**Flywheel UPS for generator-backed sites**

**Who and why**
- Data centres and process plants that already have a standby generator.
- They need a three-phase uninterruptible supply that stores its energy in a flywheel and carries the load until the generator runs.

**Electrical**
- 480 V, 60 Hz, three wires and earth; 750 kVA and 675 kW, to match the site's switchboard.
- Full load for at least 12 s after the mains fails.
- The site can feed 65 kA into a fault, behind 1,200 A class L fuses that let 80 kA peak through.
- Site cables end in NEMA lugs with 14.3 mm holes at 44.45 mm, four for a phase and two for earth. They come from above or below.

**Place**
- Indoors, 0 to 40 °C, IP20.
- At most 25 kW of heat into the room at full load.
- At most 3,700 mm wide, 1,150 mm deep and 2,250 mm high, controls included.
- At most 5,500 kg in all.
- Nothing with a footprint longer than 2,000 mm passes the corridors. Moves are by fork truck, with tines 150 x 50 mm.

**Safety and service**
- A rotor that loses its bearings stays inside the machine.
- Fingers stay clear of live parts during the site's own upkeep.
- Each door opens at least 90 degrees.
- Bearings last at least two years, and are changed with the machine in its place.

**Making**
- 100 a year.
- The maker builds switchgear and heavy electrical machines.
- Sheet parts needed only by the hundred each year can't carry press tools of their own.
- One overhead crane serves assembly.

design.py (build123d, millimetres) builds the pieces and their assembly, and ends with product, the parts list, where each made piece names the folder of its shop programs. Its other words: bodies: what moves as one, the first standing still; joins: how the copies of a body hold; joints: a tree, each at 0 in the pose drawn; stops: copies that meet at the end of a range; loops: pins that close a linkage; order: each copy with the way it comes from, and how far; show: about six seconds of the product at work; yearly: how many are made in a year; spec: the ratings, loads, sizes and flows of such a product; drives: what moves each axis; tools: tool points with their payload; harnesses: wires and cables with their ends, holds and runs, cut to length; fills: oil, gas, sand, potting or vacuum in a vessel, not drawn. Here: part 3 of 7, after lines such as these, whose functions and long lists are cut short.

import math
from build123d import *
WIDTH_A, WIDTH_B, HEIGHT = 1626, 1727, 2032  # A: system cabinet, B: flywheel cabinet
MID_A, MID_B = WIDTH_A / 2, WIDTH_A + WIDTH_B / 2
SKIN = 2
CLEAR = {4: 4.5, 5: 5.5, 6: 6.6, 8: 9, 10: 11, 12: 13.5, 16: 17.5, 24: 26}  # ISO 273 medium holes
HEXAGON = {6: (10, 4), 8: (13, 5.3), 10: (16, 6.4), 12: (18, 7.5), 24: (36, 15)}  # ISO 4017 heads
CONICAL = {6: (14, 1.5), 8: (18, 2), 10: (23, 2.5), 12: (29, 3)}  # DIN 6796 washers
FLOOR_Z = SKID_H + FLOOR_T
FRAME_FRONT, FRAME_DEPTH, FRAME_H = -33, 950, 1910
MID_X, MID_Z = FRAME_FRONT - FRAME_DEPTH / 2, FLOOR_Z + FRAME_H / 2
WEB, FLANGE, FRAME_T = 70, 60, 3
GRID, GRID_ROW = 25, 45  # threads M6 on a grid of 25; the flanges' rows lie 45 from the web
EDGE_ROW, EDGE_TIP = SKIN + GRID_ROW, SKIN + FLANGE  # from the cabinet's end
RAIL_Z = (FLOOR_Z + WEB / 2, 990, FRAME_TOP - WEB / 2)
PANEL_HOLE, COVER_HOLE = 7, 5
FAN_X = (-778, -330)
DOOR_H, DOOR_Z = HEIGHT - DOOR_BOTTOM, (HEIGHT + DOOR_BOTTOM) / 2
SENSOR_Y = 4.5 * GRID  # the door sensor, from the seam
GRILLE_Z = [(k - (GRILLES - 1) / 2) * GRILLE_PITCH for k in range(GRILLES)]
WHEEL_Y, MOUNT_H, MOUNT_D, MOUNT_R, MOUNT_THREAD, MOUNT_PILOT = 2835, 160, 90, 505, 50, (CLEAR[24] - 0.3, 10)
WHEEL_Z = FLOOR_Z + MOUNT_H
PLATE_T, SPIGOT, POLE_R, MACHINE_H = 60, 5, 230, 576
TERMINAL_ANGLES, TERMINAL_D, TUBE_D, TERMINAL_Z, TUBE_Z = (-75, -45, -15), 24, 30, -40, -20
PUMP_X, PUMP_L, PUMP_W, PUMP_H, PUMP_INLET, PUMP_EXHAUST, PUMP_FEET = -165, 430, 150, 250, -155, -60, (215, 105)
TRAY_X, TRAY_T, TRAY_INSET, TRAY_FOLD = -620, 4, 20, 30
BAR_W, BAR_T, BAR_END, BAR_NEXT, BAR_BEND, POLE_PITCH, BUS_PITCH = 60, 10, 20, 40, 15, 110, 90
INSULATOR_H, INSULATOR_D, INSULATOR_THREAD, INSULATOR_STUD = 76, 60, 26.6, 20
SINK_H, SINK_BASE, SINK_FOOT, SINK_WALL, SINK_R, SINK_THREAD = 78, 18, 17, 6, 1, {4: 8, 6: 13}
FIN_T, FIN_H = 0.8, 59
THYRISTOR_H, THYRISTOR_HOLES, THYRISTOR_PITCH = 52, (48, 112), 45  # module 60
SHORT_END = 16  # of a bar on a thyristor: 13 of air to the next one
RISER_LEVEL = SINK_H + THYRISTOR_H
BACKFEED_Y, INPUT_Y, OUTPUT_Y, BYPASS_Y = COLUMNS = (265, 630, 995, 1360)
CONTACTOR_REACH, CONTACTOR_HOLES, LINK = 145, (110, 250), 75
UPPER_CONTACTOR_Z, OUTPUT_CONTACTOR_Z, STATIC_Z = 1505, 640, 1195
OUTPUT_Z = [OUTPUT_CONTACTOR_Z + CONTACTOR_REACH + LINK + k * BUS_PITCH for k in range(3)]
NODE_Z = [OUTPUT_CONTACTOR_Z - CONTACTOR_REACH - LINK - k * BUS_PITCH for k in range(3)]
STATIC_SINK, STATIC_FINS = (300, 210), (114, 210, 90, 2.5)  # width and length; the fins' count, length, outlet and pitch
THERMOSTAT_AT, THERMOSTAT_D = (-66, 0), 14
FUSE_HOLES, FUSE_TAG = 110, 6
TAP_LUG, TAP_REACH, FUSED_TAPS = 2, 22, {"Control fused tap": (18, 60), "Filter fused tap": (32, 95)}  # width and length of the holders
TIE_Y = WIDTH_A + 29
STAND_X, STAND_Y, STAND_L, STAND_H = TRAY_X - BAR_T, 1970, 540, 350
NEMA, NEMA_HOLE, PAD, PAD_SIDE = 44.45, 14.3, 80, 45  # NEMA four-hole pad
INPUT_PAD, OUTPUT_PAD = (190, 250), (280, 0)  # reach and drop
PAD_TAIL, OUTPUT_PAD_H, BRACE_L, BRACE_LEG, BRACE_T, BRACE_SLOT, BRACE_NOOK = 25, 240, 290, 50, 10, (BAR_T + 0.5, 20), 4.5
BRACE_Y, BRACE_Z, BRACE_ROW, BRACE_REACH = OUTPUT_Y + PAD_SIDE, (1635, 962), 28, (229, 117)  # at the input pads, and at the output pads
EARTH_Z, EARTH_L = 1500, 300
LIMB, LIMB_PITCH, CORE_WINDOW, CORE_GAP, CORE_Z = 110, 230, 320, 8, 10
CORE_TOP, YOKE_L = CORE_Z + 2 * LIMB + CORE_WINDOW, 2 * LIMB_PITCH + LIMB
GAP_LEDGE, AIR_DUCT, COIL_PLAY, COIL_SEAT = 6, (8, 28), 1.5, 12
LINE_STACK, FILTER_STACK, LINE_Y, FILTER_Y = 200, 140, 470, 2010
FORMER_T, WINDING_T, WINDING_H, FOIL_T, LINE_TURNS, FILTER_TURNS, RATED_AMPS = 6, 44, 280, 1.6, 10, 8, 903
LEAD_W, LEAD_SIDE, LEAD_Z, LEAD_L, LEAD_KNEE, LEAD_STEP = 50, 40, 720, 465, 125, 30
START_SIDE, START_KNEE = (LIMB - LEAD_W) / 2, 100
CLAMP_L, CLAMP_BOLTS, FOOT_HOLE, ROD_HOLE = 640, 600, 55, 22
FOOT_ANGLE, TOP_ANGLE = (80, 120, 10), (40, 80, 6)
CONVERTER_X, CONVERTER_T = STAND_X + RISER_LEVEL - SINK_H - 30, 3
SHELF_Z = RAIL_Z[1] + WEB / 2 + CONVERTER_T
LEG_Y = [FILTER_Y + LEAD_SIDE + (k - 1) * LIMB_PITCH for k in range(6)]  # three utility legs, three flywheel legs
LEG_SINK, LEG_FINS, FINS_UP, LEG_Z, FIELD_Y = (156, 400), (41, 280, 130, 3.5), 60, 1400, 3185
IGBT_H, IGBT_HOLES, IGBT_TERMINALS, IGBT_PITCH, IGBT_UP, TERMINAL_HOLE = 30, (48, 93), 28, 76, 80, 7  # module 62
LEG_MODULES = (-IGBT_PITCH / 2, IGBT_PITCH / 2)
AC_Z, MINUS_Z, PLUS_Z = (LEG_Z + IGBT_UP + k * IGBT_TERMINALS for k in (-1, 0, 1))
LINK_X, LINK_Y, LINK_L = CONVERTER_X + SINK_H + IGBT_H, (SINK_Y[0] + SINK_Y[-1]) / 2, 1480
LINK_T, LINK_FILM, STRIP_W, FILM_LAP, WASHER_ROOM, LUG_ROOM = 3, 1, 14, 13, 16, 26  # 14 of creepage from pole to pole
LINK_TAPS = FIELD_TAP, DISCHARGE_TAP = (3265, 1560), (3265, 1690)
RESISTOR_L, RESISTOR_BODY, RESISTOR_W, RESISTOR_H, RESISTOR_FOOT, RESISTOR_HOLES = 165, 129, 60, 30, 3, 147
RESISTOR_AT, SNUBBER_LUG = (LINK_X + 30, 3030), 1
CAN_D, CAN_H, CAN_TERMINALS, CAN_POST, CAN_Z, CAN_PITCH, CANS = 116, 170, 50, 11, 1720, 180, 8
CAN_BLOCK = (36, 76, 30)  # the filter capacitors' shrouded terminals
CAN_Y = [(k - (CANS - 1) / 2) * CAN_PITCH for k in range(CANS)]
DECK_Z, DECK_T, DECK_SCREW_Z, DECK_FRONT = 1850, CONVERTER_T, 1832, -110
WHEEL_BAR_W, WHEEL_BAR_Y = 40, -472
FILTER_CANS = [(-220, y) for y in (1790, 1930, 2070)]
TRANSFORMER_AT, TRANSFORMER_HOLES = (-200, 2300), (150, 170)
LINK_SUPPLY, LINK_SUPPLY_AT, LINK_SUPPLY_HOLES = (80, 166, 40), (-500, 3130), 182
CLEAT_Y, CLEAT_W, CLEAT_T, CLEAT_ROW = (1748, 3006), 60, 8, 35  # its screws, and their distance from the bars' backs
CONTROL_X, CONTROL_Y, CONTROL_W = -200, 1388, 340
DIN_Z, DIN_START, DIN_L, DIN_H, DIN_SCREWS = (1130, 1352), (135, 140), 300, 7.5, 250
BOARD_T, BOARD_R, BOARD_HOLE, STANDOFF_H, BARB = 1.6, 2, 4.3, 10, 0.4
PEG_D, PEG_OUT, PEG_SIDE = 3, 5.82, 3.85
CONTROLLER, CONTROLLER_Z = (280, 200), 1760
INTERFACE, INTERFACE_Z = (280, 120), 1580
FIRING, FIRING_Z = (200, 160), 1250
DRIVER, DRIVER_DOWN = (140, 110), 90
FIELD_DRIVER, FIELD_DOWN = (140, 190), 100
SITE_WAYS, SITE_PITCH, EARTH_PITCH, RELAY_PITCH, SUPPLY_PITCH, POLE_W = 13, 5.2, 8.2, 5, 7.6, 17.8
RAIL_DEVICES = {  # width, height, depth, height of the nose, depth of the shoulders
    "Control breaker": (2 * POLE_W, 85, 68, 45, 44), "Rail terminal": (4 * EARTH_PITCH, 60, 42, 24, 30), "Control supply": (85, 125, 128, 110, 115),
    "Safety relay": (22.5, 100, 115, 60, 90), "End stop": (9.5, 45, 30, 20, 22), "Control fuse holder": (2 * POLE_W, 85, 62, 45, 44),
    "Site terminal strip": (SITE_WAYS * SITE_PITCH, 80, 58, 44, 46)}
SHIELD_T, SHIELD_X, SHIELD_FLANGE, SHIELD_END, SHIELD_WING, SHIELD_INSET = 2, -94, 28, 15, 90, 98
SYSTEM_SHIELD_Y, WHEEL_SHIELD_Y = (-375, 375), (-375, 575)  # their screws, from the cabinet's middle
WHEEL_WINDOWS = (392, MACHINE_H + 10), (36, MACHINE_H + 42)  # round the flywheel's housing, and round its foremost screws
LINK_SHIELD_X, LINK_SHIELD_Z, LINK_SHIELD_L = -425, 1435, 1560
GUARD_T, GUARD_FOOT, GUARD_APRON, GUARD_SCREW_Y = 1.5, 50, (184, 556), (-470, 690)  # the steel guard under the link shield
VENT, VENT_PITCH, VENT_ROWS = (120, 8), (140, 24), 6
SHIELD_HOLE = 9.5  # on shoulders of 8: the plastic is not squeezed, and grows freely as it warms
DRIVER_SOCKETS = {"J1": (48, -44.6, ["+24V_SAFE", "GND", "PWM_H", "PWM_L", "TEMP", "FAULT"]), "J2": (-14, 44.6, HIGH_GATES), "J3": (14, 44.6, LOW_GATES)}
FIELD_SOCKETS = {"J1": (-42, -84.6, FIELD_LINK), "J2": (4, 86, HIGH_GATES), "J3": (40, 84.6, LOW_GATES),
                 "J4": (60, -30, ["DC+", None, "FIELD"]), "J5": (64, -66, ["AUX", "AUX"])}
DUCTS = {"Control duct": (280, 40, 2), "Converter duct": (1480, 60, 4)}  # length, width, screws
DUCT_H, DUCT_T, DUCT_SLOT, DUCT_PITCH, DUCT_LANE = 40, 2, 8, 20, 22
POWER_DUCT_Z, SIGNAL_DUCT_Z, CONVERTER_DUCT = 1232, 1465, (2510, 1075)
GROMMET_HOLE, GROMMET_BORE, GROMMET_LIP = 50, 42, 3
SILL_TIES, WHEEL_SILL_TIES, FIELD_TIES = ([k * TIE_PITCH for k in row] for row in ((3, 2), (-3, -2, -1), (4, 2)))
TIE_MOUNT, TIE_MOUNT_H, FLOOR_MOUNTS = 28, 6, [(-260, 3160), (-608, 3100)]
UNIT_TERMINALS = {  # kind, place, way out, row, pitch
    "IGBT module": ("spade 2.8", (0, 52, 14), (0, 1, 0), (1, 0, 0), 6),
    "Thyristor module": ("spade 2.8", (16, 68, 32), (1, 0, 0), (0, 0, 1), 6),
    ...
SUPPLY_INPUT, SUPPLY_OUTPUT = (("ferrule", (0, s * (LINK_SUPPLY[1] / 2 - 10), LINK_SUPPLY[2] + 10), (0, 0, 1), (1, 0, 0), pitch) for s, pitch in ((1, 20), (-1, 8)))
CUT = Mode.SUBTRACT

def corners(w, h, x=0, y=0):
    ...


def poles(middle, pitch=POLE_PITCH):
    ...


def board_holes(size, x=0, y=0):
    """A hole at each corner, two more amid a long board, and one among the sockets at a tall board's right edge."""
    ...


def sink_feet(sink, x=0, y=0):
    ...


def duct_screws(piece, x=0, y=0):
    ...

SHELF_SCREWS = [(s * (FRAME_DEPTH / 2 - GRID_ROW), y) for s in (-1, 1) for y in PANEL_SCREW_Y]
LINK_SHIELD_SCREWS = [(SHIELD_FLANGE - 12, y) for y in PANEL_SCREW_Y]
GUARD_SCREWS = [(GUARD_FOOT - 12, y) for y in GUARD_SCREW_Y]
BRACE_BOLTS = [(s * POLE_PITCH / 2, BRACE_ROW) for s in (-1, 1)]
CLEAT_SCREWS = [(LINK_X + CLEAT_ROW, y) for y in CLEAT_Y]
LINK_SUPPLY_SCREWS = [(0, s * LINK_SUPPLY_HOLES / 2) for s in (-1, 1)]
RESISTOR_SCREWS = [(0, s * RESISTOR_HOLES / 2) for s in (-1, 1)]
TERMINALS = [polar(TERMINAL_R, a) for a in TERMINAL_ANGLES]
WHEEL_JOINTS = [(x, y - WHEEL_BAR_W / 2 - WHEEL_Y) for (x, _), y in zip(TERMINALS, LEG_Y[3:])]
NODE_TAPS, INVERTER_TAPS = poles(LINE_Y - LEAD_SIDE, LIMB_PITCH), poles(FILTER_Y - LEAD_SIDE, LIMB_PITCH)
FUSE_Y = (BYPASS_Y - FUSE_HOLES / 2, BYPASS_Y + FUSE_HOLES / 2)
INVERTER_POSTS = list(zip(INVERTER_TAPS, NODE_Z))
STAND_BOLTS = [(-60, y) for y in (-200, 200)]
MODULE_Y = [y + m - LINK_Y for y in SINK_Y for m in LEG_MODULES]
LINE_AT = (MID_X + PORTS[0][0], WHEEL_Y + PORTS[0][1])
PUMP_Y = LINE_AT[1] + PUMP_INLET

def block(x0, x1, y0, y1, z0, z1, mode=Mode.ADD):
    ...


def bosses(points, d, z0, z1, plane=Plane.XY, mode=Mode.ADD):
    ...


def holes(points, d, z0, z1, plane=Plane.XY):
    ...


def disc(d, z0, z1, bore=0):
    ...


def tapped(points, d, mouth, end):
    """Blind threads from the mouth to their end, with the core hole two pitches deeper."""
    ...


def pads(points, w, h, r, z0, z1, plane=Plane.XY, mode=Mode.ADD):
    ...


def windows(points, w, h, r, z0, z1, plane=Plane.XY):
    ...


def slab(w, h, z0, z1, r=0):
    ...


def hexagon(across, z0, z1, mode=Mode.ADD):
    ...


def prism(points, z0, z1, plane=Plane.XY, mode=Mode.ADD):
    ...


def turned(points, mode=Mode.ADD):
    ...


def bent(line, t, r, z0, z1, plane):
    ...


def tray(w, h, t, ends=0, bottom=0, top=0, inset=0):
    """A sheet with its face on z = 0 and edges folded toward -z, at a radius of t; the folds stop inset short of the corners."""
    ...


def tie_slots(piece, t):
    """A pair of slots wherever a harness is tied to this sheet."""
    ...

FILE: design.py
def make_shelf():
    t = CONVERTER_T

    def own(points):
        return [(x - MID_X, y - MID_B) for x, y in points]

    with BuildPart() as shelf:
        tray(FRAME_DEPTH - 54, WIDTH_B - 2 * EDGE_TIP - 4, t, bottom=TRAY_FOLD, top=TRAY_FOLD, inset=40)
        holes(SHELF_SCREWS, PANEL_HOLE, -t, 0)
        windows(own([(LINK_X + 30, LEG_Y[1])]), 140, 2 * LIMB_PITCH + BAR_W + 50, 10, -t, 0)  # utility bars
        windows(own([(-418, LEG_Y[4] - WHEEL_BAR_W / 2)]), 374, 2 * LIMB_PITCH + WHEEL_BAR_W + 40, 10, -t, 0)  # flywheel bars, upper bearing
        holes(own([LINE_AT]), 60, -t, 0)
        windows(own([(FAN_X[0], y) for y in (FILTER_Y, WHEEL_Y - 200, WHEEL_Y + 200)]), 90, 240, 10, -t, 0)  # draw air past flywheel and inductor
        holes(own(FILTER_CANS), CLEAR[12], -t, 0)
        holes(own(corners(*PUMP_FEET[::-1], PUMP_X, PUMP_Y)), CLEAR[8], -t, 0)
        holes(own(corners(*TRANSFORMER_HOLES, *TRANSFORMER_AT) + CLEAT_SCREWS + [(LINK_SHIELD_X + x, MID_B + y) for x, y in GUARD_SCREWS]), 6, -t, 0)
        holes(own([(LINK_SUPPLY_AT[0] + x, LINK_SUPPLY_AT[1] + y) for x, y in LINK_SUPPLY_SCREWS]), 4, -t, 0)
        tie_slots("Shelf", t)
    return shelf.part


def make_bus_stand():
    with BuildPart() as stand:
        bent([(-TRAY_T / 2, STAND_H), (-TRAY_T / 2, TRAY_T / 2), (-100, TRAY_T / 2)], TRAY_T, TRAY_T, -STAND_L / 2, STAND_L / 2, Plane.XZ)
        holes(STAND_BOLTS, CLEAR[12], 0, TRAY_T)
        holes([(y - STAND_Y, z - FLOOR_Z) for y, z in INVERTER_POSTS], CLEAR[12], -TRAY_T, 0, Plane.YZ)
    return stand.part


def make_control_tray():
    """Stands between the middle and top rails; heights from its lower fold."""
    bottom, t = RAIL_Z[1] + WEB / 2, SKIN
    height, row = RAIL_Z[2] - RAIL_Z[1] - WEB, FRAME_FRONT - GRID_ROW - CONTROL_X
    with BuildPart() as sheet:
        bent([(t / 2, row + 12), (t / 2, -t / 2), (height - t / 2, -t / 2), (height - t / 2, row + 12)], t, t, -CONTROL_W / 2, CONTROL_W / 2, Plane.YZ)
        holes([(s * DIN_SCREWS / 2, row) for s in (-1, 1)], PANEL_HOLE, -height, 0, Plane.XZ)
        holes([(s * DIN_SCREWS / 2, z - bottom) for s in (-1, 1) for z in DIN_Z], 4, -t, 0)
        holes(board_holes(CONTROLLER, 0, CONTROLLER_Z - bottom) + board_holes(INTERFACE, 0, INTERFACE_Z - bottom), 4, -t, 0)
        holes([p for z in (POWER_DUCT_Z, SIGNAL_DUCT_Z) for p in duct_screws("Control duct", 0, z - bottom)], 4, -t, 0)
        tie_slots("Control tray", t)
    return sheet.part


# Shields

def vents(width, heights, x=0):
    """Rows of slots, too narrow for a finger, across a sheet that lies under z = 0."""
    with BuildSketch() as outline:
        SlotOverall(*VENT)
    slot = extrude(outline.sketch, -SHIELD_T, mode=Mode.PRIVATE)
    with Locations(*[(x, y) for y in heights]):
        with GridLocations(*VENT_PITCH, int(width / VENT_PITCH[0] - 0.3), VENT_ROWS):
            add(slot, mode=CUT)


def rail_shield(left, right, screws, level):
    """Stands between two front rails, its face on z = 0, with a flange on each; from the cabinet's middle and the lower rail."""
    height, t = RAIL_Z[level + 1] - RAIL_Z[level] - WEB, SHIELD_T
    bent([(t / 2, SHIELD_FLANGE), (t / 2, -t / 2), (height - t / 2, -t / 2), (height - t / 2, SHIELD_FLANGE)], t, 2 * t, left, right, Plane.YZ)
    holes([(y, FRAME_FRONT - GRID_ROW - SHIELD_X) for y in screws], SHIELD_HOLE, -height, 0, Plane.XZ)
    return height


def grille_heights(level):
    return [DOOR_Z + z - RAIL_Z[level] - WEB / 2 for z in GRILLE_Z[2 * level:2 * level + 2]]


def tie_notches(places, height):
    windows([(y, SHIELD_FLANGE) for y in places], 24, 24, 5, -height - SHIELD_T, SHIELD_T - height, Plane.XZ)


def sensor_notch():
    windows([(SENSOR_Y, 0)], 48, 60, 5, -SHIELD_T, SHIELD_FLANGE)


def make_terminal_shield():
    """Its wing reaches back to the control tray's edge."""
    t, left, right = SHIELD_T, SHIELD_INSET - MID_A, SYSTEM_SHIELD_Y[1] + SHIELD_END
    with BuildPart() as shield:
        height = rail_shield(left, right, SYSTEM_SHIELD_Y, 1)
        bent([(right - t, -t / 2), (right + 4 * t, -t / 2), (right + 4 * t, -SHIELD_WING)], t, 2 * t, SHIELD_END - height, -SHIELD_END, Plane.XZ)
        vents(right - left, grille_heights(1), (left + right) / 2)
    return shield.part


def make_bus_shield():
    half = MID_A - SHIELD_INSET
    with BuildPart() as shield:
        rail_shield(-half, half, SYSTEM_SHIELD_Y, 0)
        sensor_notch()
        tie_notches(SILL_TIES, 0)
        vents(2 * half, grille_heights(0))
    return shield.part


def make_flywheel_shield():
    """The earthed housing's front stands through its window."""
    half, wheel = WIDTH_B / 2 - SHIELD_INSET, WHEEL_Y - MID_B
    jamb = wheel - WHEEL_WINDOWS[0][0] / 2
    with BuildPart() as shield:
        height = rail_shield(-half, half, WHEEL_SHIELD_Y, 0)
        for size in WHEEL_WINDOWS:
            windows([(wheel, MOUNT_H - WEB + MACHINE_H / 2)], *size, 5, -SHIELD_T, 0)
        sensor_notch()
        tie_notches(WHEEL_SILL_TIES, 0)
        tie_notches(FIELD_TIES, height)
        for left, right in ((-half, jamb), (2 * wheel - jamb, half)):
            vents(right - left, grille_heights(0), (left + right) / 2)
    return shield.part


def make_converter_guard():
    """Stands on the shelf before the phase bars and drivers, its face on z = 0; its apron covers the opening over the flywheel's bars."""
    t, half, top, apron = GUARD_T, LINK_SHIELD_L / 2, LINK_SHIELD_Z - SHELF_Z - 4, LEG_Y[4] - WHEEL_BAR_W / 2 - MID_B
    with BuildPart() as guard:
        bent([(t / 2, GUARD_FOOT), (t / 2, -t / 2), (top - t / 2, -t / 2), (top - t / 2, 20)], t, t, -half, half, Plane.YZ)
        block(apron - GUARD_APRON[1] / 2, apron + GUARD_APRON[1] / 2, 0, t, GUARD_FOOT, GUARD_APRON[0])
        holes([(y, x) for x, y in GUARD_SCREWS], PANEL_HOLE, -t, 0, Plane.XZ)
        windows([(s * half, 0) for s in (-1, 1)], 50, 70, 5, -t, GUARD_FOOT)  # round the looms on the shelf
        windows([(y + CAN_TERMINALS / 2 - MID_B, 0) for _, y in FILTER_CANS], 22, 20, 3, -t, GUARD_FOOT)  # round the filter's leads
        windows([(LINE_AT[1] + 20 - MID_B, 0)], 120, 20, 3, -t, GUARD_FOOT)  # it lifts out past the vacuum line
        windows([(LINE_AT[1] + UNIT_TERMINALS["Vacuum valve"][1][1] - MID_B, 0)], 12, 340, 5, -t, 0)  # and off the valve's cable
        vents(LINK_SHIELD_L, [top - 110])
    return guard.part


def make_link_shield():
    """Hangs from the air deck, its face on z = 0; heights from the deck."""
    t, low = SHIELD_T, LINK_SHIELD_Z - DECK_Z
    with BuildPart() as shield:
        bent([(-t / 2, SHIELD_FLANGE), (-t / 2, -t / 2), (low, -t / 2), (low, -2 * SHIELD_FLANGE)], t, 2 * t, -LINK_SHIELD_L / 2, LINK_SHIELD_L / 2, Plane.YZ)
        for x, y in LINK_SHIELD_SCREWS:  # it grows from the middle screw
            holes([(y, x)], SHIELD_HOLE + (1 if y else 0), 0, t, Plane.XZ)
        vents(LINK_SHIELD_L, (-50, -220))
    return shield.part


# Heat sinks and boards

def heat_sink(sink, seats, studs):
    """A hat section, extruded along y. With the tray it makes a duct round the fins; air enters at both ends and leaves through the tray."""
    width, length = sink
    with BuildPart() as profile:
        with BuildSketch(Plane.XZ) as hat:
            up = (Align.CENTER, Align.MIN)
            Rectangle(width, SINK_H, align=up)
            Rectangle(width + 2 * SINK_FOOT, SINK_WALL, align=up)
            Rectangle(width - 2 * SINK_WALL, SINK_H - SINK_BASE, align=up, mode=CUT)
            fillet(hat.vertices().filter_by_position(Axis.Y, 0, SINK_H - SINK_BASE), SINK_R)
        extrude(amount=length / 2, both=True)
        holes(sink_feet(sink), CLEAR[6], 0, SINK_WALL)
        tapped(seats, 6, SINK_H, SINK_H - SINK_THREAD[6])
        tapped(studs, 4, SINK_H, SINK_H - SINK_THREAD[4])
    return profile.part


def fin_span(count, pitch):
    return (count - 1) * pitch + FIN_T


def fin_pack(count, length, outlet, pitch):
    """Stacked fins. Their flanges close the side that is bonded to the heat sink, and the tray's side but for the outlet."""
    with BuildPart() as pack:
        with BuildSketch():
            with GridLocations(pitch, 0, count, 1):
                Rectangle(FIN_T, length)
        extrude(amount=FIN_H)
        slab(fin_span(count, pitch), length, FIN_H - FIN_T, FIN_H)
        pads([(0, s * (length + outlet) / 4) for s in (-1, 1)], fin_span(count, pitch), (length - outlet) / 2, 0, 0, FIN_T)
    return pack.part


def make_thyristor_fin_pack():  # 2.8 m2 for 2.6 kW
    return fin_pack(*STATIC_FINS)


def make_converter_fin_pack():  # 1.4 m2; the sink's mass takes up a discharge
    return fin_pack(*LEG_FINS)


THYRISTOR_SEATS = [p for x in poles(0) for p in corners(*THYRISTOR_HOLES, x)]
IGBT_SEATS = [p for x in LEG_MODULES for p in corners(*IGBT_HOLES, x, IGBT_UP)]


def make_thyristor_heat_sink():  # seats for module 60
    return heat_sink(STATIC_SINK, THYRISTOR_SEATS, [THERMOSTAT_AT])


def make_converter_heat_sink():  # seats for module 62
    return heat_sink(LEG_SINK, IGBT_SEATS, board_holes(DRIVER, 0, -DRIVER_DOWN))


def make_field_heat_sink():
    return heat_sink(LEG_SINK, IGBT_SEATS, board_holes(FIELD_DRIVER, 0, -FIELD_DOWN))


def bare_board(size, *edge_sockets):
    with BuildPart() as board:
        slab(*size, 0, BOARD_T, BOARD_R)
        holes(board_holes(size), BOARD_HOLE, 0, BOARD_T)
        for x, y, nets in edge_sockets:  # pegs of the angled Micro-Fit sockets
            holes([(x + u, y + math.copysign(PEG_OUT, y)) for u in ((0,) if len(nets) < 8 else (-PEG_SIDE, PEG_SIDE))], PEG_D, 0, BOARD_T)
    return board.part


def make_controller_board():
    return bare_board(CONTROLLER)


def make_interface_board():
    return bare_board(INTERFACE)


def make_firing_board():
    return bare_board(FIRING)


def make_gate_driver_board():
    return bare_board(DRIVER, *DRIVER_SOCKETS.values())


def make_field_driver_board():
    return bare_board(FIELD_DRIVER, FIELD_SOCKETS["J1"], FIELD_SOCKETS["J3"])


# Copper work

def flat_bar(large, small=(), threads=()):
    """Bar 60 x 10 along x with holes for M12 and M10, and threads M12. A lap takes one bolt with a conical washer;
    the cable pads and the splice between the cabinets take two, at 40 N m."""
    ends = [x + s * end for row, end in ((large, BAR_END), (small, SHORT_END), (threads, BAR_END)) for x in row for s in (-1, 1)]
    with BuildPart() as bar:
        block(min(ends), max(ends), -BAR_W / 2, BAR_W / 2, 0, BAR_T)
        for row, d in ((large, CLEAR[12]), (small, CLEAR[10]), (threads, 12)):
            if row:
                holes([(x, 0) for x in row], d, 0, BAR_T)
    return bar.part


def make_main_bus_bar():
    return flat_bar([y - MID_A for c in COLUMNS for y in poles(c)], threads=poles(OUTPUT_Y - BAR_NEXT - MID_A))


def make_node_bus_bar():
    return flat_bar([y - MID_A for y in (*NODE_TAPS, *poles(OUTPUT_Y), FUSE_Y[0])])


def make_tie_bar():
    return flat_bar([FUSE_Y[1] - TIE_Y, 0, BAR_NEXT])


def inverter_bar(phase):
    return flat_bar([INVERTER_TAPS[phase] - TIE_Y], threads=[0, BAR_NEXT])


def contactor_link(phase):
    length = LINK + phase * BUS_PITCH
    return flat_bar([0, length], threads=[length - BAR_NEXT])


def make_thyristor_link():
    return flat_bar([0], [UPPER_CONTACTOR_Z - CONTACTOR_REACH - STATIC_Z - THYRISTOR_PITCH])


def bypass_bar(phase):
    return flat_bar([0, UPPER_CONTACTOR_Z - CONTACTOR_REACH - OUTPUT_Z[phase]])


def static_bypass_bar(phase):
    return flat_bar([STATIC_Z - OUTPUT_Z[phase]], [0, THYRISTOR_PITCH])


def inductor_riser(phase):
    return flat_bar([0, LEAD_Z - NODE_Z[phase]])


def line_feed_bar(phase):
    """From the static switch to the line inductor, cranked at 45 degrees to the pitch of the limbs."""
    side, length, half = poles(LINE_Y + LEAD_SIDE, LIMB_PITCH)[phase] - poles(INPUT_Y)[phase], STATIC_Z - LEAD_Z, BAR_W / 2
    if not side:
        return flat_bar([length], [0, THYRISTOR_PITCH])
    knee, mitre = length - 50, half * math.tan(math.radians(22.5))
    with BuildPart() as bar:
        prism([(-SHORT_END, -half), (knee + side - mitre, -half), (knee - mitre, side - half), (length + BAR_END, side - half),
               (length + BAR_END, side + half), (knee + mitre, side + half), (knee + side + mitre, half), (-SHORT_END, half)], 0, BAR_T)
        holes([(0, 0), (THYRISTOR_PITCH, 0)], CLEAR[10], 0, BAR_T)
        holes([(length, side)], CLEAR[12], 0, BAR_T)
    return bar.part


def cable_pad(reach, drop, height, tail, second):
    """Stands edge-on, so that lugs bolt to both faces and cables come from above or below. Two bolts hold its foot, and a brace its tail."""
    faces = PAD_SIDE - BAR_T / 2, PAD_SIDE + BAR_T / 2
    with BuildPart() as pad:
        bent([(-BAR_W / 2, BAR_T / 2), (PAD_SIDE, BAR_T / 2), (PAD_SIDE, reach)], BAR_T, BAR_BEND, -BAR_W / 2, BAR_W / 2, Plane.XZ)
        block(min(second[0] - BAR_END, -BAR_W / 2), BAR_END, min(second[1] - BAR_END, -BAR_W / 2), BAR_W / 2, 0, BAR_T)
        pads([(-drop / 2, reach + tail / 2)], height + drop, PAD + abs(tail), 5, *faces, Plane.YZ)
        holes(corners(NEMA, NEMA, -drop, reach), NEMA_HOLE, *faces, Plane.YZ)  # NEMA four-hole pad
        holes([(0, 0), second], CLEAR[12], 0, BAR_T)
    return pad.part


def make_input_pad():
    return cable_pad(*INPUT_PAD, PAD, -PAD_TAIL, (-BAR_NEXT, 0))


def make_output_pad():
    return cable_pad(*OUTPUT_PAD, OUTPUT_PAD_H, PAD_TAIL, (0, -BAR_NEXT))


def pad_brace(reach):
    """A glass-fibre angle along x, its short leg on z = 0. Its slots tie three pads to each other and to the cabinet, against cables and fault currents."""
    with BuildPart() as brace:
        prism([(0, 0), (BRACE_LEG, 0), (BRACE_LEG, BRACE_T), (BRACE_T, BRACE_T), (BRACE_T, reach), (0, reach)], -BRACE_L / 2, BRACE_L / 2, Plane.YZ)
        holes(BRACE_BOLTS, CLEAR[6], 0, BRACE_T)
        windows([(x, reach) for x in poles(0)], BRACE_SLOT[0], 2 * (BRACE_SLOT[1] + BRACE_NOOK), BRACE_NOOK, -BRACE_T, 0, Plane.XZ)
    return brace.part


def make_input_brace():
    return pad_brace(BRACE_REACH[0])


def make_output_brace():
    return pad_brace(BRACE_REACH[1])


def make_phase_cleat():
    """Lies on the shelf; its notches keep the six phase bars' side forces off the modules' terminals. x runs from the bars' backs."""
    with BuildPart() as cleat:
        pads([(CLEAT_W / 2 - BAR_T, sum(CLEAT_Y) / 2 - MID_B)], CLEAT_W, CLEAT_Y[1] - CLEAT_Y[0] + 28, 4, 0, CLEAT_T)
        for legs, width, side in ((LEG_Y[:3], BAR_W, 0), (LEG_Y[3:], WHEEL_BAR_W, -WHEEL_BAR_W / 2)):
            windows([(0, y + side - MID_B) for y in legs], 2 * (BAR_T + 1), width + 1, 0, 0, CLEAT_T)
        holes([(CLEAT_ROW, y - MID_B) for y in CLEAT_Y], CLEAR[8], 0, CLEAT_T)
    return cleat.part


def make_earth_bar():
    with BuildPart() as bar:
        slab(EARTH_L, 50, 0, BAR_T)
        holes([(s * (EARTH_L / 2 - BAR_END), 0) for s in (-1, 1)], CLEAR[12], 0, BAR_T)
        holes([(s * (45 + k * NEMA), 0) for s in (-1, 1) for k in (0, 1)], 12, 0, BAR_T)  # two NEMA two-hole lugs
        holes([(-12, 0), (12, 0)], 6, 0, BAR_T)  # bonding wires
    return bar.part


def make_bus_spacer():
    with BuildPart() as spacer:
        disc(40, 0, RISER_LEVEL - INSULATOR_H - BAR_T, CLEAR[12])
    return spacer.part


def phase_head():
    """Joins the AC terminals of a leg's two modules."""
    pads([(0, -13)], IGBT_PITCH + 30, 44, 4, 0, BAR_T)
    holes([(x, 0) for x in LEG_MODULES], TERMINAL_HOLE, 0, BAR_T)


def make_utility_phase_bar():
    with BuildPart() as bar:
        block(-BAR_W / 2, BAR_W / 2, LEAD_Z - AC_Z - BAR_END, 0, 0, BAR_T)
        phase_head()
        with BuildSketch():  # takes up the heights' scatter, so that the bar doesn't strain the modules
            with Locations((0, LEAD_Z - AC_Z)):
                SlotCenterToCenter(6, CLEAR[12], rotation=90)
        extrude(amount=BAR_T, mode=CUT)
    return bar.part


def flywheel_phase_bar(phase):
    foot, reach = WHEEL_Z + MACHINE_H + INSULATOR_H + 1.5 * BAR_T - AC_Z, MID_X + WHEEL_JOINTS[phase][0] - LINK_X
    with BuildPart() as bar:
        bent([(0, BAR_T / 2), (foot, BAR_T / 2), (foot, reach + BAR_END)], BAR_T, BAR_BEND, -WHEEL_BAR_W, 0, Plane.YZ)
        phase_head()
        holes([(-WHEEL_BAR_W / 2, reach)], CLEAR[12], -foot - BAR_T / 2, BAR_T / 2 - foot, Plane.XZ)
    return bar.part


def armature_bar(phase):
    """From a terminal under the machine, up its side, to a post on its top."""
    start, end = TERMINALS[phase][1], WHEEL_JOINTS[phase][1]
    low, high = TERMINAL_Z - BAR_T / 2, MACHINE_H + INSULATOR_H + BAR_T / 2
    with BuildPart() as bar:
        bent([(start + BAR_END, low), (WHEEL_BAR_Y, low), (WHEEL_BAR_Y, high), (end + BAR_END, high)], BAR_T, BAR_BEND, -WHEEL_BAR_W / 2, WHEEL_BAR_W / 2, Plane.YZ)
        holes([(0, start)], CLEAR[12], low - BAR_T / 2, low + BAR_T / 2)
        holes([(0, end)], CLEAR[12], high - BAR_T / 2, high + BAR_T / 2)
    return bar.part


def make_contactor_link_l1():
    return contactor_link(0)


def make_contactor_link_l2():
    return contactor_link(1)


def make_contactor_link_l3():
    return contactor_link(2)


def make_bypass_bar_l1():
    return bypass_bar(0)


def make_bypass_bar_l2():
    return bypass_bar(1)


def make_bypass_bar_l3():
    return bypass_bar(2)


def make_static_bypass_bar_l1():
    return static_bypass_bar(0)


def make_static_bypass_bar_l2():
    return static_bypass_bar(1)


def make_static_bypass_bar_l3():
    return static_bypass_bar(2)


def make_line_feed_bar_l1():
    return line_feed_bar(0)


def make_line_feed_bar_l2():
    return line_feed_bar(1)


def make_line_feed_bar_l3():
    return line_feed_bar(2)


def make_inductor_riser_l1():
    return inductor_riser(0)


def make_inductor_riser_l2():
    return inductor_riser(1)


def make_inductor_riser_l3():
    return inductor_riser(2)


def make_inverter_bar_l1():
    return inverter_bar(0)


def make_inverter_bar_l2():
    return inverter_bar(1)


def make_inverter_bar_l3():
    return inverter_bar(2)


def make_flywheel_phase_bar_u():
    return flywheel_phase_bar(0)


def make_flywheel_phase_bar_v():
    return flywheel_phase_bar(1)


def make_flywheel_phase_bar_w():
    return flywheel_phase_bar(2)


def make_armature_bar_u():
    return armature_bar(0)


def make_armature_bar_v():
    return armature_bar(1)


def make_armature_bar_w():
    return armature_bar(2)


def link_plate(module_z, can_z):
    """One pole of the laminated DC link; y = 0 is the row of the modules' terminals."""
    low, high = -STRIP_W / 2, can_z - module_z + 12
    with BuildPart() as plate:
        pads([(0, (low + high) / 2)], LINK_L, high - low, 4, 0, LINK_T)
        holes([(y, 0) for y in MODULE_Y] + [(y, can_z - module_z) for y in CAN_Y], TERMINAL_HOLE, 0, LINK_T)
    return plate.part


def round_plus_screws(zero, lap):
    """Room for the positive screws' washers, and on the modules for the snubbers' lugs."""
    with BuildSketch() as rooms:
        with Locations(*[(y, PLUS_Z - zero) for y in MODULE_Y]):
            SlotOverall(LUG_ROOM + 2 * lap, WASHER_ROOM + 2 * lap)
    extrude(rooms.sketch, LINK_T, mode=CUT)
    holes([(y, CAN_Z - CAN_TERMINALS / 2 - zero) for y in CAN_Y], WASHER_ROOM + 2 * lap, 0, LINK_T)


def make_positive_link_plate():
    taps = [(y - LINK_Y, z - PLUS_Z) for y, z in LINK_TAPS]
    with BuildPart() as plate:
        add(link_plate(PLUS_Z, CAN_Z - CAN_TERMINALS / 2))
        block(-LINK_L / 2, MODULE_Y[0] - STRIP_W / 2, -BAR_W, CAN_Z - PLUS_Z, 0, LINK_T, CUT)
        pads([(x - 11, y) for x, y in taps], 40, 26, 4, 0, LINK_T)  # for the field and the discharge resistor
        holes(taps, CLEAR[8], 0, LINK_T)
    return plate.part


def make_negative_link_plate():
    with BuildPart() as plate:
        add(link_plate(MINUS_Z, CAN_Z + CAN_TERMINALS / 2))
        round_plus_screws(MINUS_Z, FILM_LAP)
    return plate.part


def make_link_insulation():
    low, high = MINUS_Z + STRIP_W / 2 + 1, CAN_Z + (CAN_TERMINALS - STRIP_W) / 2 - 1
    with BuildPart() as sheet:
        pads([(0, (low + high) / 2 - PLUS_Z)], LINK_L + 2 * FILM_LAP, high - low, 4, 0, LINK_FILM)
        round_plus_screws(PLUS_Z, 0)
    return sheet.part


def contact_strip(places):
    """Brings the negative plate down to the level of the terminals."""
    with BuildPart() as strip:
        slab(LINK_L - 10, STRIP_W, 0, LINK_T + LINK_FILM)
        holes([(y, 0) for y in places], TERMINAL_HOLE, 0, LINK_T + LINK_FILM)
    return strip.part


def make_module_strip():
    return contact_strip(MODULE_Y)


def make_capacitor_strip():
    return contact_strip(CAN_Y)


# Inductors: three gapped limbs; the sheets lie square to x

def core_block(stack, width, height):
    with BuildPart() as packet:
        slab(stack, width, 0, height)
    return packet.part


def limb_wrap(stack, inner, outer, height, bulge=0):
    pads([(bulge / 2, 0)], stack + 2 * outer + bulge, LIMB + 2 * outer, outer, 0, height)
    windows([(0, 0)], stack + 2 * inner, LIMB + 2 * inner, inner, 0, height)


def coil_former(stack):
    """The finished coil slides over it, and stands on its collar; varnish fills the play."""
    with BuildPart() as former:
        limb_wrap(stack, 0.5, FORMER_T - COIL_PLAY, CORE_WINDOW - 2 * CORE_GAP)
        limb_wrap(stack, 0.5, FORMER_T + COIL_SEAT, (CORE_WINDOW - WINDING_H) / 2 - CORE_GAP)
    return former.part

def foil_winding(stack):
    """The first turn begins on the start lead, next to the former. Sticks between the turns leave two rows of air ducts at the front."""
    duct = AIR_DUCT[0]
    with BuildPart() as winding:
        limb_wrap(stack, FORMER_T, FORMER_T + WINDING_T, WINDING_H, 2 * duct)
        rows = [stack / 2 + FORMER_T + k * (WINDING_T / 3 + duct) - duct / 2 for k in (1, 2)]
        windows([(x, y) for x in rows for y in poles(0, LIMB / 3)], *AIR_DUCT, 2, 0, WINDING_H)
        windows([(-stack / 2 - FORMER_T - BAR_T / 2, START_SIDE)], BAR_T, LEAD_W, 0, 0, WINDING_H)
    return winding.part


def make_line_core_yoke():
    return core_block(LINE_STACK, YOKE_L, LIMB)


def make_line_core_limb():
    return core_block(LINE_STACK, LIMB, CORE_WINDOW - 2 * CORE_GAP)


def make_line_core_gap():
    return core_block(LINE_STACK + 2 * GAP_LEDGE, YOKE_L + 2 * GAP_LEDGE, CORE_GAP)


def make_line_coil_former():
    return coil_former(LINE_STACK)


def make_line_winding():  # ten turns of foil 280 x 1.6 with air ducts, 160 uH
    return foil_winding(LINE_STACK)


def make_filter_core_yoke():
    return core_block(FILTER_STACK, YOKE_L, LIMB)


def make_filter_core_limb():
    return core_block(FILTER_STACK, LIMB, CORE_WINDOW - 2 * CORE_GAP)


def make_filter_core_gap():
    return core_block(FILTER_STACK + 2 * GAP_LEDGE, YOKE_L + 2 * GAP_LEDGE, CORE_GAP)


def make_filter_coil_former():
    return coil_former(FILTER_STACK)


def make_filter_winding():  # eight turns of foil 280 x 1.6 with air ducts, 75 uH
    return foil_winding(FILTER_STACK)


def cranked_lead(knee, step, left, right):
    low, high = BAR_T / 2, BAR_T / 2 + step
    bent([(-BAR_END, low), (knee, low), (knee + step, high), (LEAD_L - BAR_END, high)], BAR_T, BAR_BEND, -right, -left, Plane.XZ)
    holes([(0, 0)], CLEAR[12], 0, BAR_T)


def make_start_lead():
    """Welded to the foil's inner end and dressed flush. It rises between former and first turn, and crosses over the coil at 45 degrees, 10 clear of the yoke."""
    middle = START_SIDE - LEAD_SIDE
    with BuildPart() as lead:
        cranked_lead(START_KNEE, LEAD_STEP + WINDING_T, middle - LEAD_W / 2, LEAD_W / 2)
        block(BAR_W, LEAD_L, middle + LEAD_W / 2, LEAD_W, 0, LEAD_L, CUT)  # it lies wholly on the former's flat
    return lead.part


def make_winding_lead():
    """Welded to the foil's outer end; cranked at 45 degrees, to clear the bolts of the riser behind it."""
    with BuildPart() as lead:
        cranked_lead(LEAD_KNEE, LEAD_STEP, -LEAD_W / 2, LEAD_W / 2)
    return lead.part


def yoke_clamp(angle, rod):
    """Rolled angle along y; one leg stands against the yoke at x = 0."""
    out, high, t = angle
    prism([(0, 0), (out, 0), (out, t), (t, t), (t, high), (0, high)], -CLAMP_L / 2, CLAMP_L / 2, Plane.XZ)
    holes([(s * CLAMP_BOLTS / 2, LIMB / 2) for s in (-1, 1)], CLEAR[12], 0, t, Plane.YZ)
    holes([(ROD_HOLE, s * LIMB_PITCH / 2) for s in (-1, 1)], rod, 0, t)


def make_inductor_foot():
    with BuildPart() as foot:
        yoke_clamp(FOOT_ANGLE, 10)
        holes([(FOOT_HOLE, s * CLAMP_BOLTS / 2) for s in (-1, 1)], CLEAR[12], 0, FOOT_ANGLE[2])
    return foot.part


def make_inductor_top_angle():
    with BuildPart() as clamp:
        yoke_clamp(TOP_ANGLE, CLEAR[10])  # slings go round its two cross bolts
    return clamp.part


# Bought electrical units

def make_contactor():
    chutes = [(x, 0) for x in poles(0)]
    with BuildPart() as contactor:
        slab(330, 276, 0, 6, 6)
        slab(330, 226, 6, 170, 6)
        pads(chutes, 96, 190, 6, 170, 220)  # arc chutes
        windows([(x, s * y) for x, _ in chutes for s in (-1, 1) for y in range(36, 90, 12)], 68, 5, 0, 212, 220)  # their vents
        windows(chutes[1:2], 28, 20, 2, 217, 220)  # position flag
        pads([(146, 119)], 24, 12, 0, 6, 54)  # terminals of the control input and the coil
        pads(chutes, BAR_W, 2 * (CONTACTOR_REACH + BAR_END), 0, RISER_LEVEL - 22, RISER_LEVEL)
        holes([(x, s * CONTACTOR_REACH) for x, _ in chutes for s in (-1, 1)], 12, RISER_LEVEL - 22, RISER_LEVEL)
        holes(corners(*CONTACTOR_HOLES), CLEAR[8], 0, 6)
    return contactor.part


def make_thyristor_module():
    terminals = [(0, y) for y in poles(0, THYRISTOR_PITCH)]
    with BuildPart() as module:
        slab(60, 124, 0, 5.5, 3)
        slab(60, 94, 5.5, THYRISTOR_H - 8, 2)
        slab(32, 150, 5.5, THYRISTOR_H - 2, 2)
        pads(terminals, 26, 26, 0, THYRISTOR_H - 2, THYRISTOR_H)
        holes(terminals, 10, THYRISTOR_H - 16, THYRISTOR_H)
        holes(corners(*THYRISTOR_HOLES), 6.5, 0, 5.5)
    return module.part


def make_igbt_module():
    terminals = [(0, y) for y in poles(0, IGBT_TERMINALS)]
    with BuildPart() as module:
        slab(61.4, 106.4, 0, 5.5, 3)
        slab(60.4, 78, 5.5, IGBT_H - 1, 2)
        pads([(0, 45)], 28, 14, 0, 5.5, 20)  # gate and emitter tabs
        pads(terminals, 30, 15, 0, IGBT_H - 1, IGBT_H)
        holes(terminals, 6, IGBT_H - 11, IGBT_H)
        holes(corners(*IGBT_HOLES), 6.4, 0, 5.5)
    return module.part


def capacitor_can():
    with BuildPart() as can:
        disc(CAN_D, 0, CAN_H)
        fillet(can.edges().group_by(Axis.Z)[0], 3)
        holes([(0, 0)], CAN_D - 6, CAN_H - 4, CAN_H)  # the lid lies inside a rolled rim
        disc(12, -16, 0)
    return can.part


def make_link_capacitor():
    terminals = [(0, s * CAN_TERMINALS / 2) for s in (-1, 1)]
    with BuildPart() as can:
        add(capacitor_can())
        bosses(terminals, 26, CAN_H - 4, CAN_H + CAN_POST - 5)  # bushings
        bosses(terminals, 14, CAN_H, CAN_H + CAN_POST)
        holes(terminals, 6, CAN_H + CAN_POST - 11, CAN_H + CAN_POST)
    return can.part


def make_filter_capacitor():
    width, length, high = CAN_BLOCK
    with BuildPart() as can:
        add(capacitor_can())
        slab(width, length, CAN_H - 4, CAN_H + high, 3)
        holes([(0, s * CAN_TERMINALS / 2) for s in (-1, 1)], 8, CAN_H + high - 8, CAN_H + high)  # wells of the clamps' screws
    return can.part


def fused_tap(name):
    """A shut fuse holder on a lug that lies under a bar's bolt; the wire leaves from a clamp at its far end."""
    width, length = FUSED_TAPS[name]
    with BuildPart() as holder:
        disc(CONICAL[12][0], 0, TAP_LUG)
        block(2 - width / 2, width / 2 - 2, 0, TAP_REACH + 10, 0, TAP_LUG)
        pads([(0, TAP_REACH + length / 2)], width, length, 2, TAP_LUG, TAP_LUG + width)
        pads([(0, TAP_REACH + length / 2)], width - 6, 0.6 * length, 2, TAP_LUG + width, TAP_LUG + width + 3)  # the fuse's carrier
        holes([(0, 0)], CLEAR[12], 0, TAP_LUG)
    return holder.part


def make_control_fused_tap():
    return fused_tap("Control fused tap")


def make_filter_fused_tap():
    return fused_tap("Filter fused tap")


def make_sink_thermostat():
    with BuildPart() as thermostat:
        disc(4, -6, 0)
        hexagon(THERMOSTAT_D + 2, 0, 4)
        disc(THERMOSTAT_D, 4, 12)
    return thermostat.part


def make_link_supply():
    width, length, high = LINK_SUPPLY
    with BuildPart() as supply:
        slab(width, LINK_SUPPLY_HOLES + 12, 0, 2, 3)
        slab(width, length, 2, high, 2)
        windows([(8 * k, 0) for k in range(-4, 5)], 4, length - 50, 0, high - 3, high)  # ribs
        pads([terminals[1][:2] for terminals in (SUPPLY_INPUT, SUPPLY_OUTPUT)], 36, 14, 1, high, high + 10)
        holes(LINK_SUPPLY_SCREWS, COVER_HOLE, 0, 2)
    return supply.part


def snubber(terminals, d, lug, reach, case):
    """A potted case beside two terminals (y, z), on lugs that lie under their bolts."""
    width, length, floor, top = case
    with BuildPart() as unit:
        pads([(reach + width / 2 - 2, 0)], width, length, 2, floor, top)
        fillet(unit.edges().group_by(Axis.Z)[-1], 1)
        for y, z in terminals:
            bosses([(0, y)], lug, z, z + SNUBBER_LUG)
            block(0, reach, y - 0.3 * lug, y + 0.3 * lug, z, z + SNUBBER_LUG)
            block(reach, reach + SNUBBER_LUG, y - 0.3 * lug, y + 0.3 * lug, z, floor)
            holes([(0, y)], CLEAR[d], z, z + SNUBBER_LUG)
    return unit.part


def make_snubber_capacitor():
    return snubber([(IGBT_TERMINALS / 2, 0), (-IGBT_TERMINALS / 2, LINK_T + LINK_FILM)], 6, 14, 10, (30, 42, 8, 48))


def make_thyristor_snubber():
    return snubber([(s * THYRISTOR_PITCH / 2, 0) for s in (-1, 1)], 10, 24, 20, (30, 64, 6, 44))


def make_discharge_resistor():
    with BuildPart() as resistor:
        slab(RESISTOR_W, RESISTOR_L, 0, RESISTOR_FOOT, 3)
        slab(RESISTOR_W, RESISTOR_BODY, RESISTOR_FOOT, RESISTOR_H)
        windows([(6 * k, 0) for k in range(-4, 5)], 3, RESISTOR_BODY, 0, RESISTOR_H - 4, RESISTOR_H)  # ribs
        holes(RESISTOR_SCREWS, COVER_HOLE, 0, RESISTOR_FOOT)
    return resistor.part


def make_inverter_fuse():
    with BuildPart() as fuse:
        slab(FUSE_HOLES + 32, 36, 0, FUSE_TAG)
        pads([(0, FUSE_TAG / 2)], 70, 70, 5, -24, 24, Plane.YZ)
        pads([(0, FUSE_TAG / 2)], 64, 64, 4, -27, 27, Plane.YZ)  # end plates
        slab(30, 10, FUSE_TAG / 2 + 35, FUSE_TAG / 2 + 41, 2)  # trip indicator
        holes([(s * FUSE_HOLES / 2, 0) for s in (-1, 1)], CLEAR[12], 0, FUSE_TAG)
    return fuse.part


def sensor_case():
    with BuildPart() as case:
        slab(95, 109, 0, 30, 12)
        windows([(0, 0)], BAR_W + 0.5, BAR_T + 0.5, 0, 0, 30)
        windows([(0, 0)], 50.5, 30.5, 0, 0, 30)
        pads([(0, s * 20) for s in (-1, 1)], 24, 8, 0, 30, 40)
        for s in (-1, 1):
            bosses([(0, 35)], 5, *sorted((s * BAR_T / 2, s * 28)), Plane.XZ)  # the screws that clamp the bar
        pads([(0, 56)], 30, 6, 0, 15, 30)  # terminals
    return case.part


def make_current_transformer():
    return sensor_case()


def make_current_transducer():
    return sensor_case()


def insulator_body():
    with BuildPart() as post:
        disc(0.8 * INSULATOR_D, 0, INSULATOR_H)
        with BuildSketch(Plane.XY.offset(0.3 * INSULATOR_H)):
            RegularPolygon(INSULATOR_D / 2, 8)
        extrude(amount=0.4 * INSULATOR_H)
        holes([(0, 0)], 12, INSULATOR_H - INSULATOR_THREAD, INSULATOR_H)
    return post.part


def make_bus_insulator():
    with BuildPart() as post:
        add(insulator_body())
        holes([(0, 0)], 12, 0, INSULATOR_THREAD)
    return post.part


def make_stud_insulator():
    with BuildPart() as post:
        add(insulator_body())
        disc(12, -INSULATOR_STUD, 0)
    return post.part


def make_control_transformer():
    with BuildPart() as transformer:
        slab(170, 200, 0, 3, 4)
        slab(100, 200, 3, 175)  # core
        pads([(0, 0)], 166, 128, 25, 38, 140)  # windings
        bosses(corners(170, 140, 0, 89), 13, -56, 56, Plane.YZ)  # core bolts
        slab(40, 150, 175, 200, 2)  # terminals
        holes([(0, 10 * k) for k in range(-2, 3)], 6, 194, 200)
        holes(corners(*TRANSFORMER_HOLES), 7, 0, 3)
    return transformer.part


def make_din_rail():  # IEC 60715, 35 x 7.5
    with BuildPart() as rail:
        half = [(13.5, 0), (13.5, DIN_H - 1), (17.5, DIN_H - 1), (17.5, DIN_H), (12.5, DIN_H), (12.5, 1)]
        prism(half + [(-y, z) for y, z in half[::-1]], -DIN_L / 2, DIN_L / 2, Plane.YZ)
        with BuildSketch():
            with GridLocations(GRID, 0, DIN_L // GRID - 1, 1):
                SlotOverall(15, 5.3)
        extrude(amount=1, mode=CUT)
    return rail.part


def rail_device(name):
    """Its foot takes the lips of a 35 mm rail, whose face is z = 0."""
    width, height, depth, nose, shoulder = RAIL_DEVICES[name]
    with BuildPart() as case:
        slab(width, height, -5.5, shoulder)
        slab(width, nose, shoulder, depth)
        windows([(0, 0)], width, 32, 0, -5.5, 0)
        windows([(0, 0)], width, 35.2, 0, -1.2, 0)
    return case.part


def clamp_screws(name, count, pitch):
    """The wells of the terminals' screws, in both shoulders."""
    _, height, _, nose, shoulder = RAIL_DEVICES[name]
    holes([(pitch * (k - (count - 1) / 2), s * (height + nose) / 4) for k in range(count) for s in (-1, 1)], min(0.7 * pitch, 7), shoulder - 5, shoulder)


def make_control_breaker():
    width, _, depth, _, _ = RAIL_DEVICES["Control breaker"]
    with BuildPart() as breaker:
        add(rail_device("Control breaker"))
        clamp_screws("Control breaker", 2, POLE_W)
        prism([(-4, depth), (8, depth), (14, depth + 7), (9, depth + 10)], 3 - width / 2, width / 2 - 3, Plane.YZ)  # handle, on
    return breaker.part


def make_control_fuse_holder():
    width, _, depth, _, _ = RAIL_DEVICES["Control fuse holder"]
    with BuildPart() as holder:
        add(rail_device("Control fuse holder"))
        clamp_screws("Control fuse holder", 2, POLE_W)
        for x in (-width / 4, width / 4):  # the fuses' carriers, shut
            prism([(-18, depth), (18, depth), (21, depth + 7), (14, depth + 3), (-18, depth + 3)], x - 7, x + 7, Plane.YZ)
    return holder.part


def make_rail_terminal():
    with BuildPart() as strip:
        add(rail_device("Rail terminal"))
        clamp_screws("Rail terminal", 4, EARTH_PITCH)
    return strip.part


def make_site_terminal_strip():
    with BuildPart() as strip:
        add(rail_device("Site terminal strip"))
        clamp_screws("Site terminal strip", SITE_WAYS, SITE_PITCH)
    return strip.part


def make_control_supply():
    width, _, depth, _, _ = RAIL_DEVICES["Control supply"]
    with BuildPart() as supply:
        add(rail_device("Control supply"))
        windows([(0, 8 * k) for k in range(-5, 6)], width - 24, 3, 0, depth - 2, depth)  # vents
    return supply.part


def make_safety_relay():
    with BuildPart() as relay:
        add(rail_device("Safety relay"))
        clamp_screws("Safety relay", 4, RELAY_PITCH)
    return relay.part


def make_end_stop():
    return rail_device("End stop")


# What holds the wiring

def duct(piece):
    length, width, _ = DUCTS[piece]
    with BuildPart() as trough:
        slab(length, width, 0, DUCT_H)
        windows([(0, 0)], length, width - 2 * DUCT_T, 0, DUCT_T, DUCT_H)
        windows([(x, 0) for x in range((DUCT_PITCH - length) // 2, length // 2, DUCT_PITCH)], DUCT_SLOT, width, 0, DUCT_SLOT, DUCT_H)
        windows([(0, s * width / 2) for s in (-1, 1)], length, 1.4, 0, DUCT_H - 5, DUCT_H - 3)  # the cover's barbs catch here
        windows(duct_screws(piece), 12, COVER_HOLE, 2, 0, DUCT_T)
    return trough.part


def duct_cover(piece):
    length, width, _ = DUCTS[piece]
    half = [(width / 2 + x, DUCT_H + z) for x, z in ((0, 0), (0, -3), (-0.6, -3), (0, -5), (1.5, -5), (1.5, 1.5))]
    with BuildPart() as cover:
        prism(half + [(-y, z) for y, z in half[::-1]], -length / 2, length / 2, Plane.YZ)
    return cover.part


def make_control_duct():
    return duct("Control duct")


def make_converter_duct():
    return duct("Converter duct")


def make_control_duct_cover():
    return duct_cover("Control duct")


def make_converter_duct_cover():
    return duct_cover("Converter duct")


def make_grommet():
    bore, groove, wall = GROMMET_BORE / 2, GROMMET_HOLE / 2, SKIN
    half = [(groove, wall), (groove + GROMMET_LIP, wall), (groove + 1, wall + GROMMET_LIP), (bore + 1, wall + GROMMET_LIP), (bore, wall)]
    with BuildPart() as grommet:
        turned(half + [(r, -z) for r, z in half[::-1]])
    return grommet.part


def make_tie_mount():
    with BuildPart() as mount:
        slab(TIE_MOUNT, TIE_MOUNT, 0, 2, 2)
        slab(14, 10, 2, TIE_MOUNT_H)
        windows([(0, 0)], 6, 10, 0, 2, TIE_MOUNT_H - 1.5)
    return mount.part


# Standard parts; a screw's origin lies under its head
# Those without a conical washer or a serrated flange go in with thread lock, a low-outgassing grade inside the flywheel's housing.

def cap_screw(d, length):  # ISO 4762
    head, key = {6: (10, 5), 8: (13, 6), 10: (16, 8), 16: (24, 14)}[d]
    with BuildPart() as screw:
        turned([(0, -length), (d / 2, -length), (d / 2, 0), (head / 2, 0), (head / 2, 0.9 * d), (head / 2 - 0.1 * d, d), (0, d)])
        hexagon(key, 0.45 * d, d, CUT)
    return screw.part


def button_screw(d, length):  # ISO 7380
    head, key = {4: (7.6, 2.5), 6: (10.5, 4), 8: (14, 5)}[d]
    with BuildPart() as screw:
        with BuildSketch(Plane.XZ):
            with BuildLine():
                Polyline((0.62 * key, 0.55 * d), (0, 0.55 * d), (0, -length), (d / 2, -length), (d / 2, 0), (head / 2, 0), (head / 2, 0.08 * d))
                RadiusArc((head / 2, 0.08 * d), (0.62 * key, 0.55 * d), -0.55 * head)
            make_face()
        revolve(axis=Axis.Z)
        hexagon(key, 0.2 * d, 0.55 * d, CUT)
    return screw.part


def pan_screw(d, length, head, high):  # ISO 7045
    with BuildPart() as screw:
        turned([(0, -length), (d / 2, -length), (d / 2, 0), (head / 2, 0), (head / 2, 0.55 * high), (0.33 * head, high), (0, high)])
        windows([(0, 0)], 0.5 * head, 0.2 * d, 0, 0.45 * high, high)
        windows([(0, 0)], 0.2 * d, 0.5 * head, 0, 0.45 * high, high)
    return screw.part


def hex_bolt(d, length, washer=False):  # ISO 4017; with a captive conical washer, DIN 6900-5
    across, high = HEXAGON[d]
    wide, thick = CONICAL[d] if washer else (0, 0)
    with BuildPart() as bolt:
        disc(d, thick - length, 0)
        if washer:
            turned([(0, 0), (wide / 2, 0), (wide / 2, 0.7 * thick), (0.6 * across, thick), (0, thick)])
        hexagon(across, thick, thick + high)
    return bolt.part


def nut(d, across, high):
    with BuildPart() as blank:
        hexagon(across, 0, high)
        holes([(0, 0)], d, 0, high)
    return blank.part


def plain_round(d, z0, z1):
    with BuildPart() as piece:
        disc(d, z0, z1)
    return piece.part


def o_ring(bore, cord):
    with BuildPart() as ring:
        Torus((bore + cord) / 2, cord / 2)
    return ring.part


def make_armature_screw():  # ISO 10642
    with BuildPart() as screw:
        turned([(0, -110), (5, -110), (5, -6.2), (11.2, 0), (0, 0)])
        hexagon(6, -4.4, 0, CUT)
    return screw.part
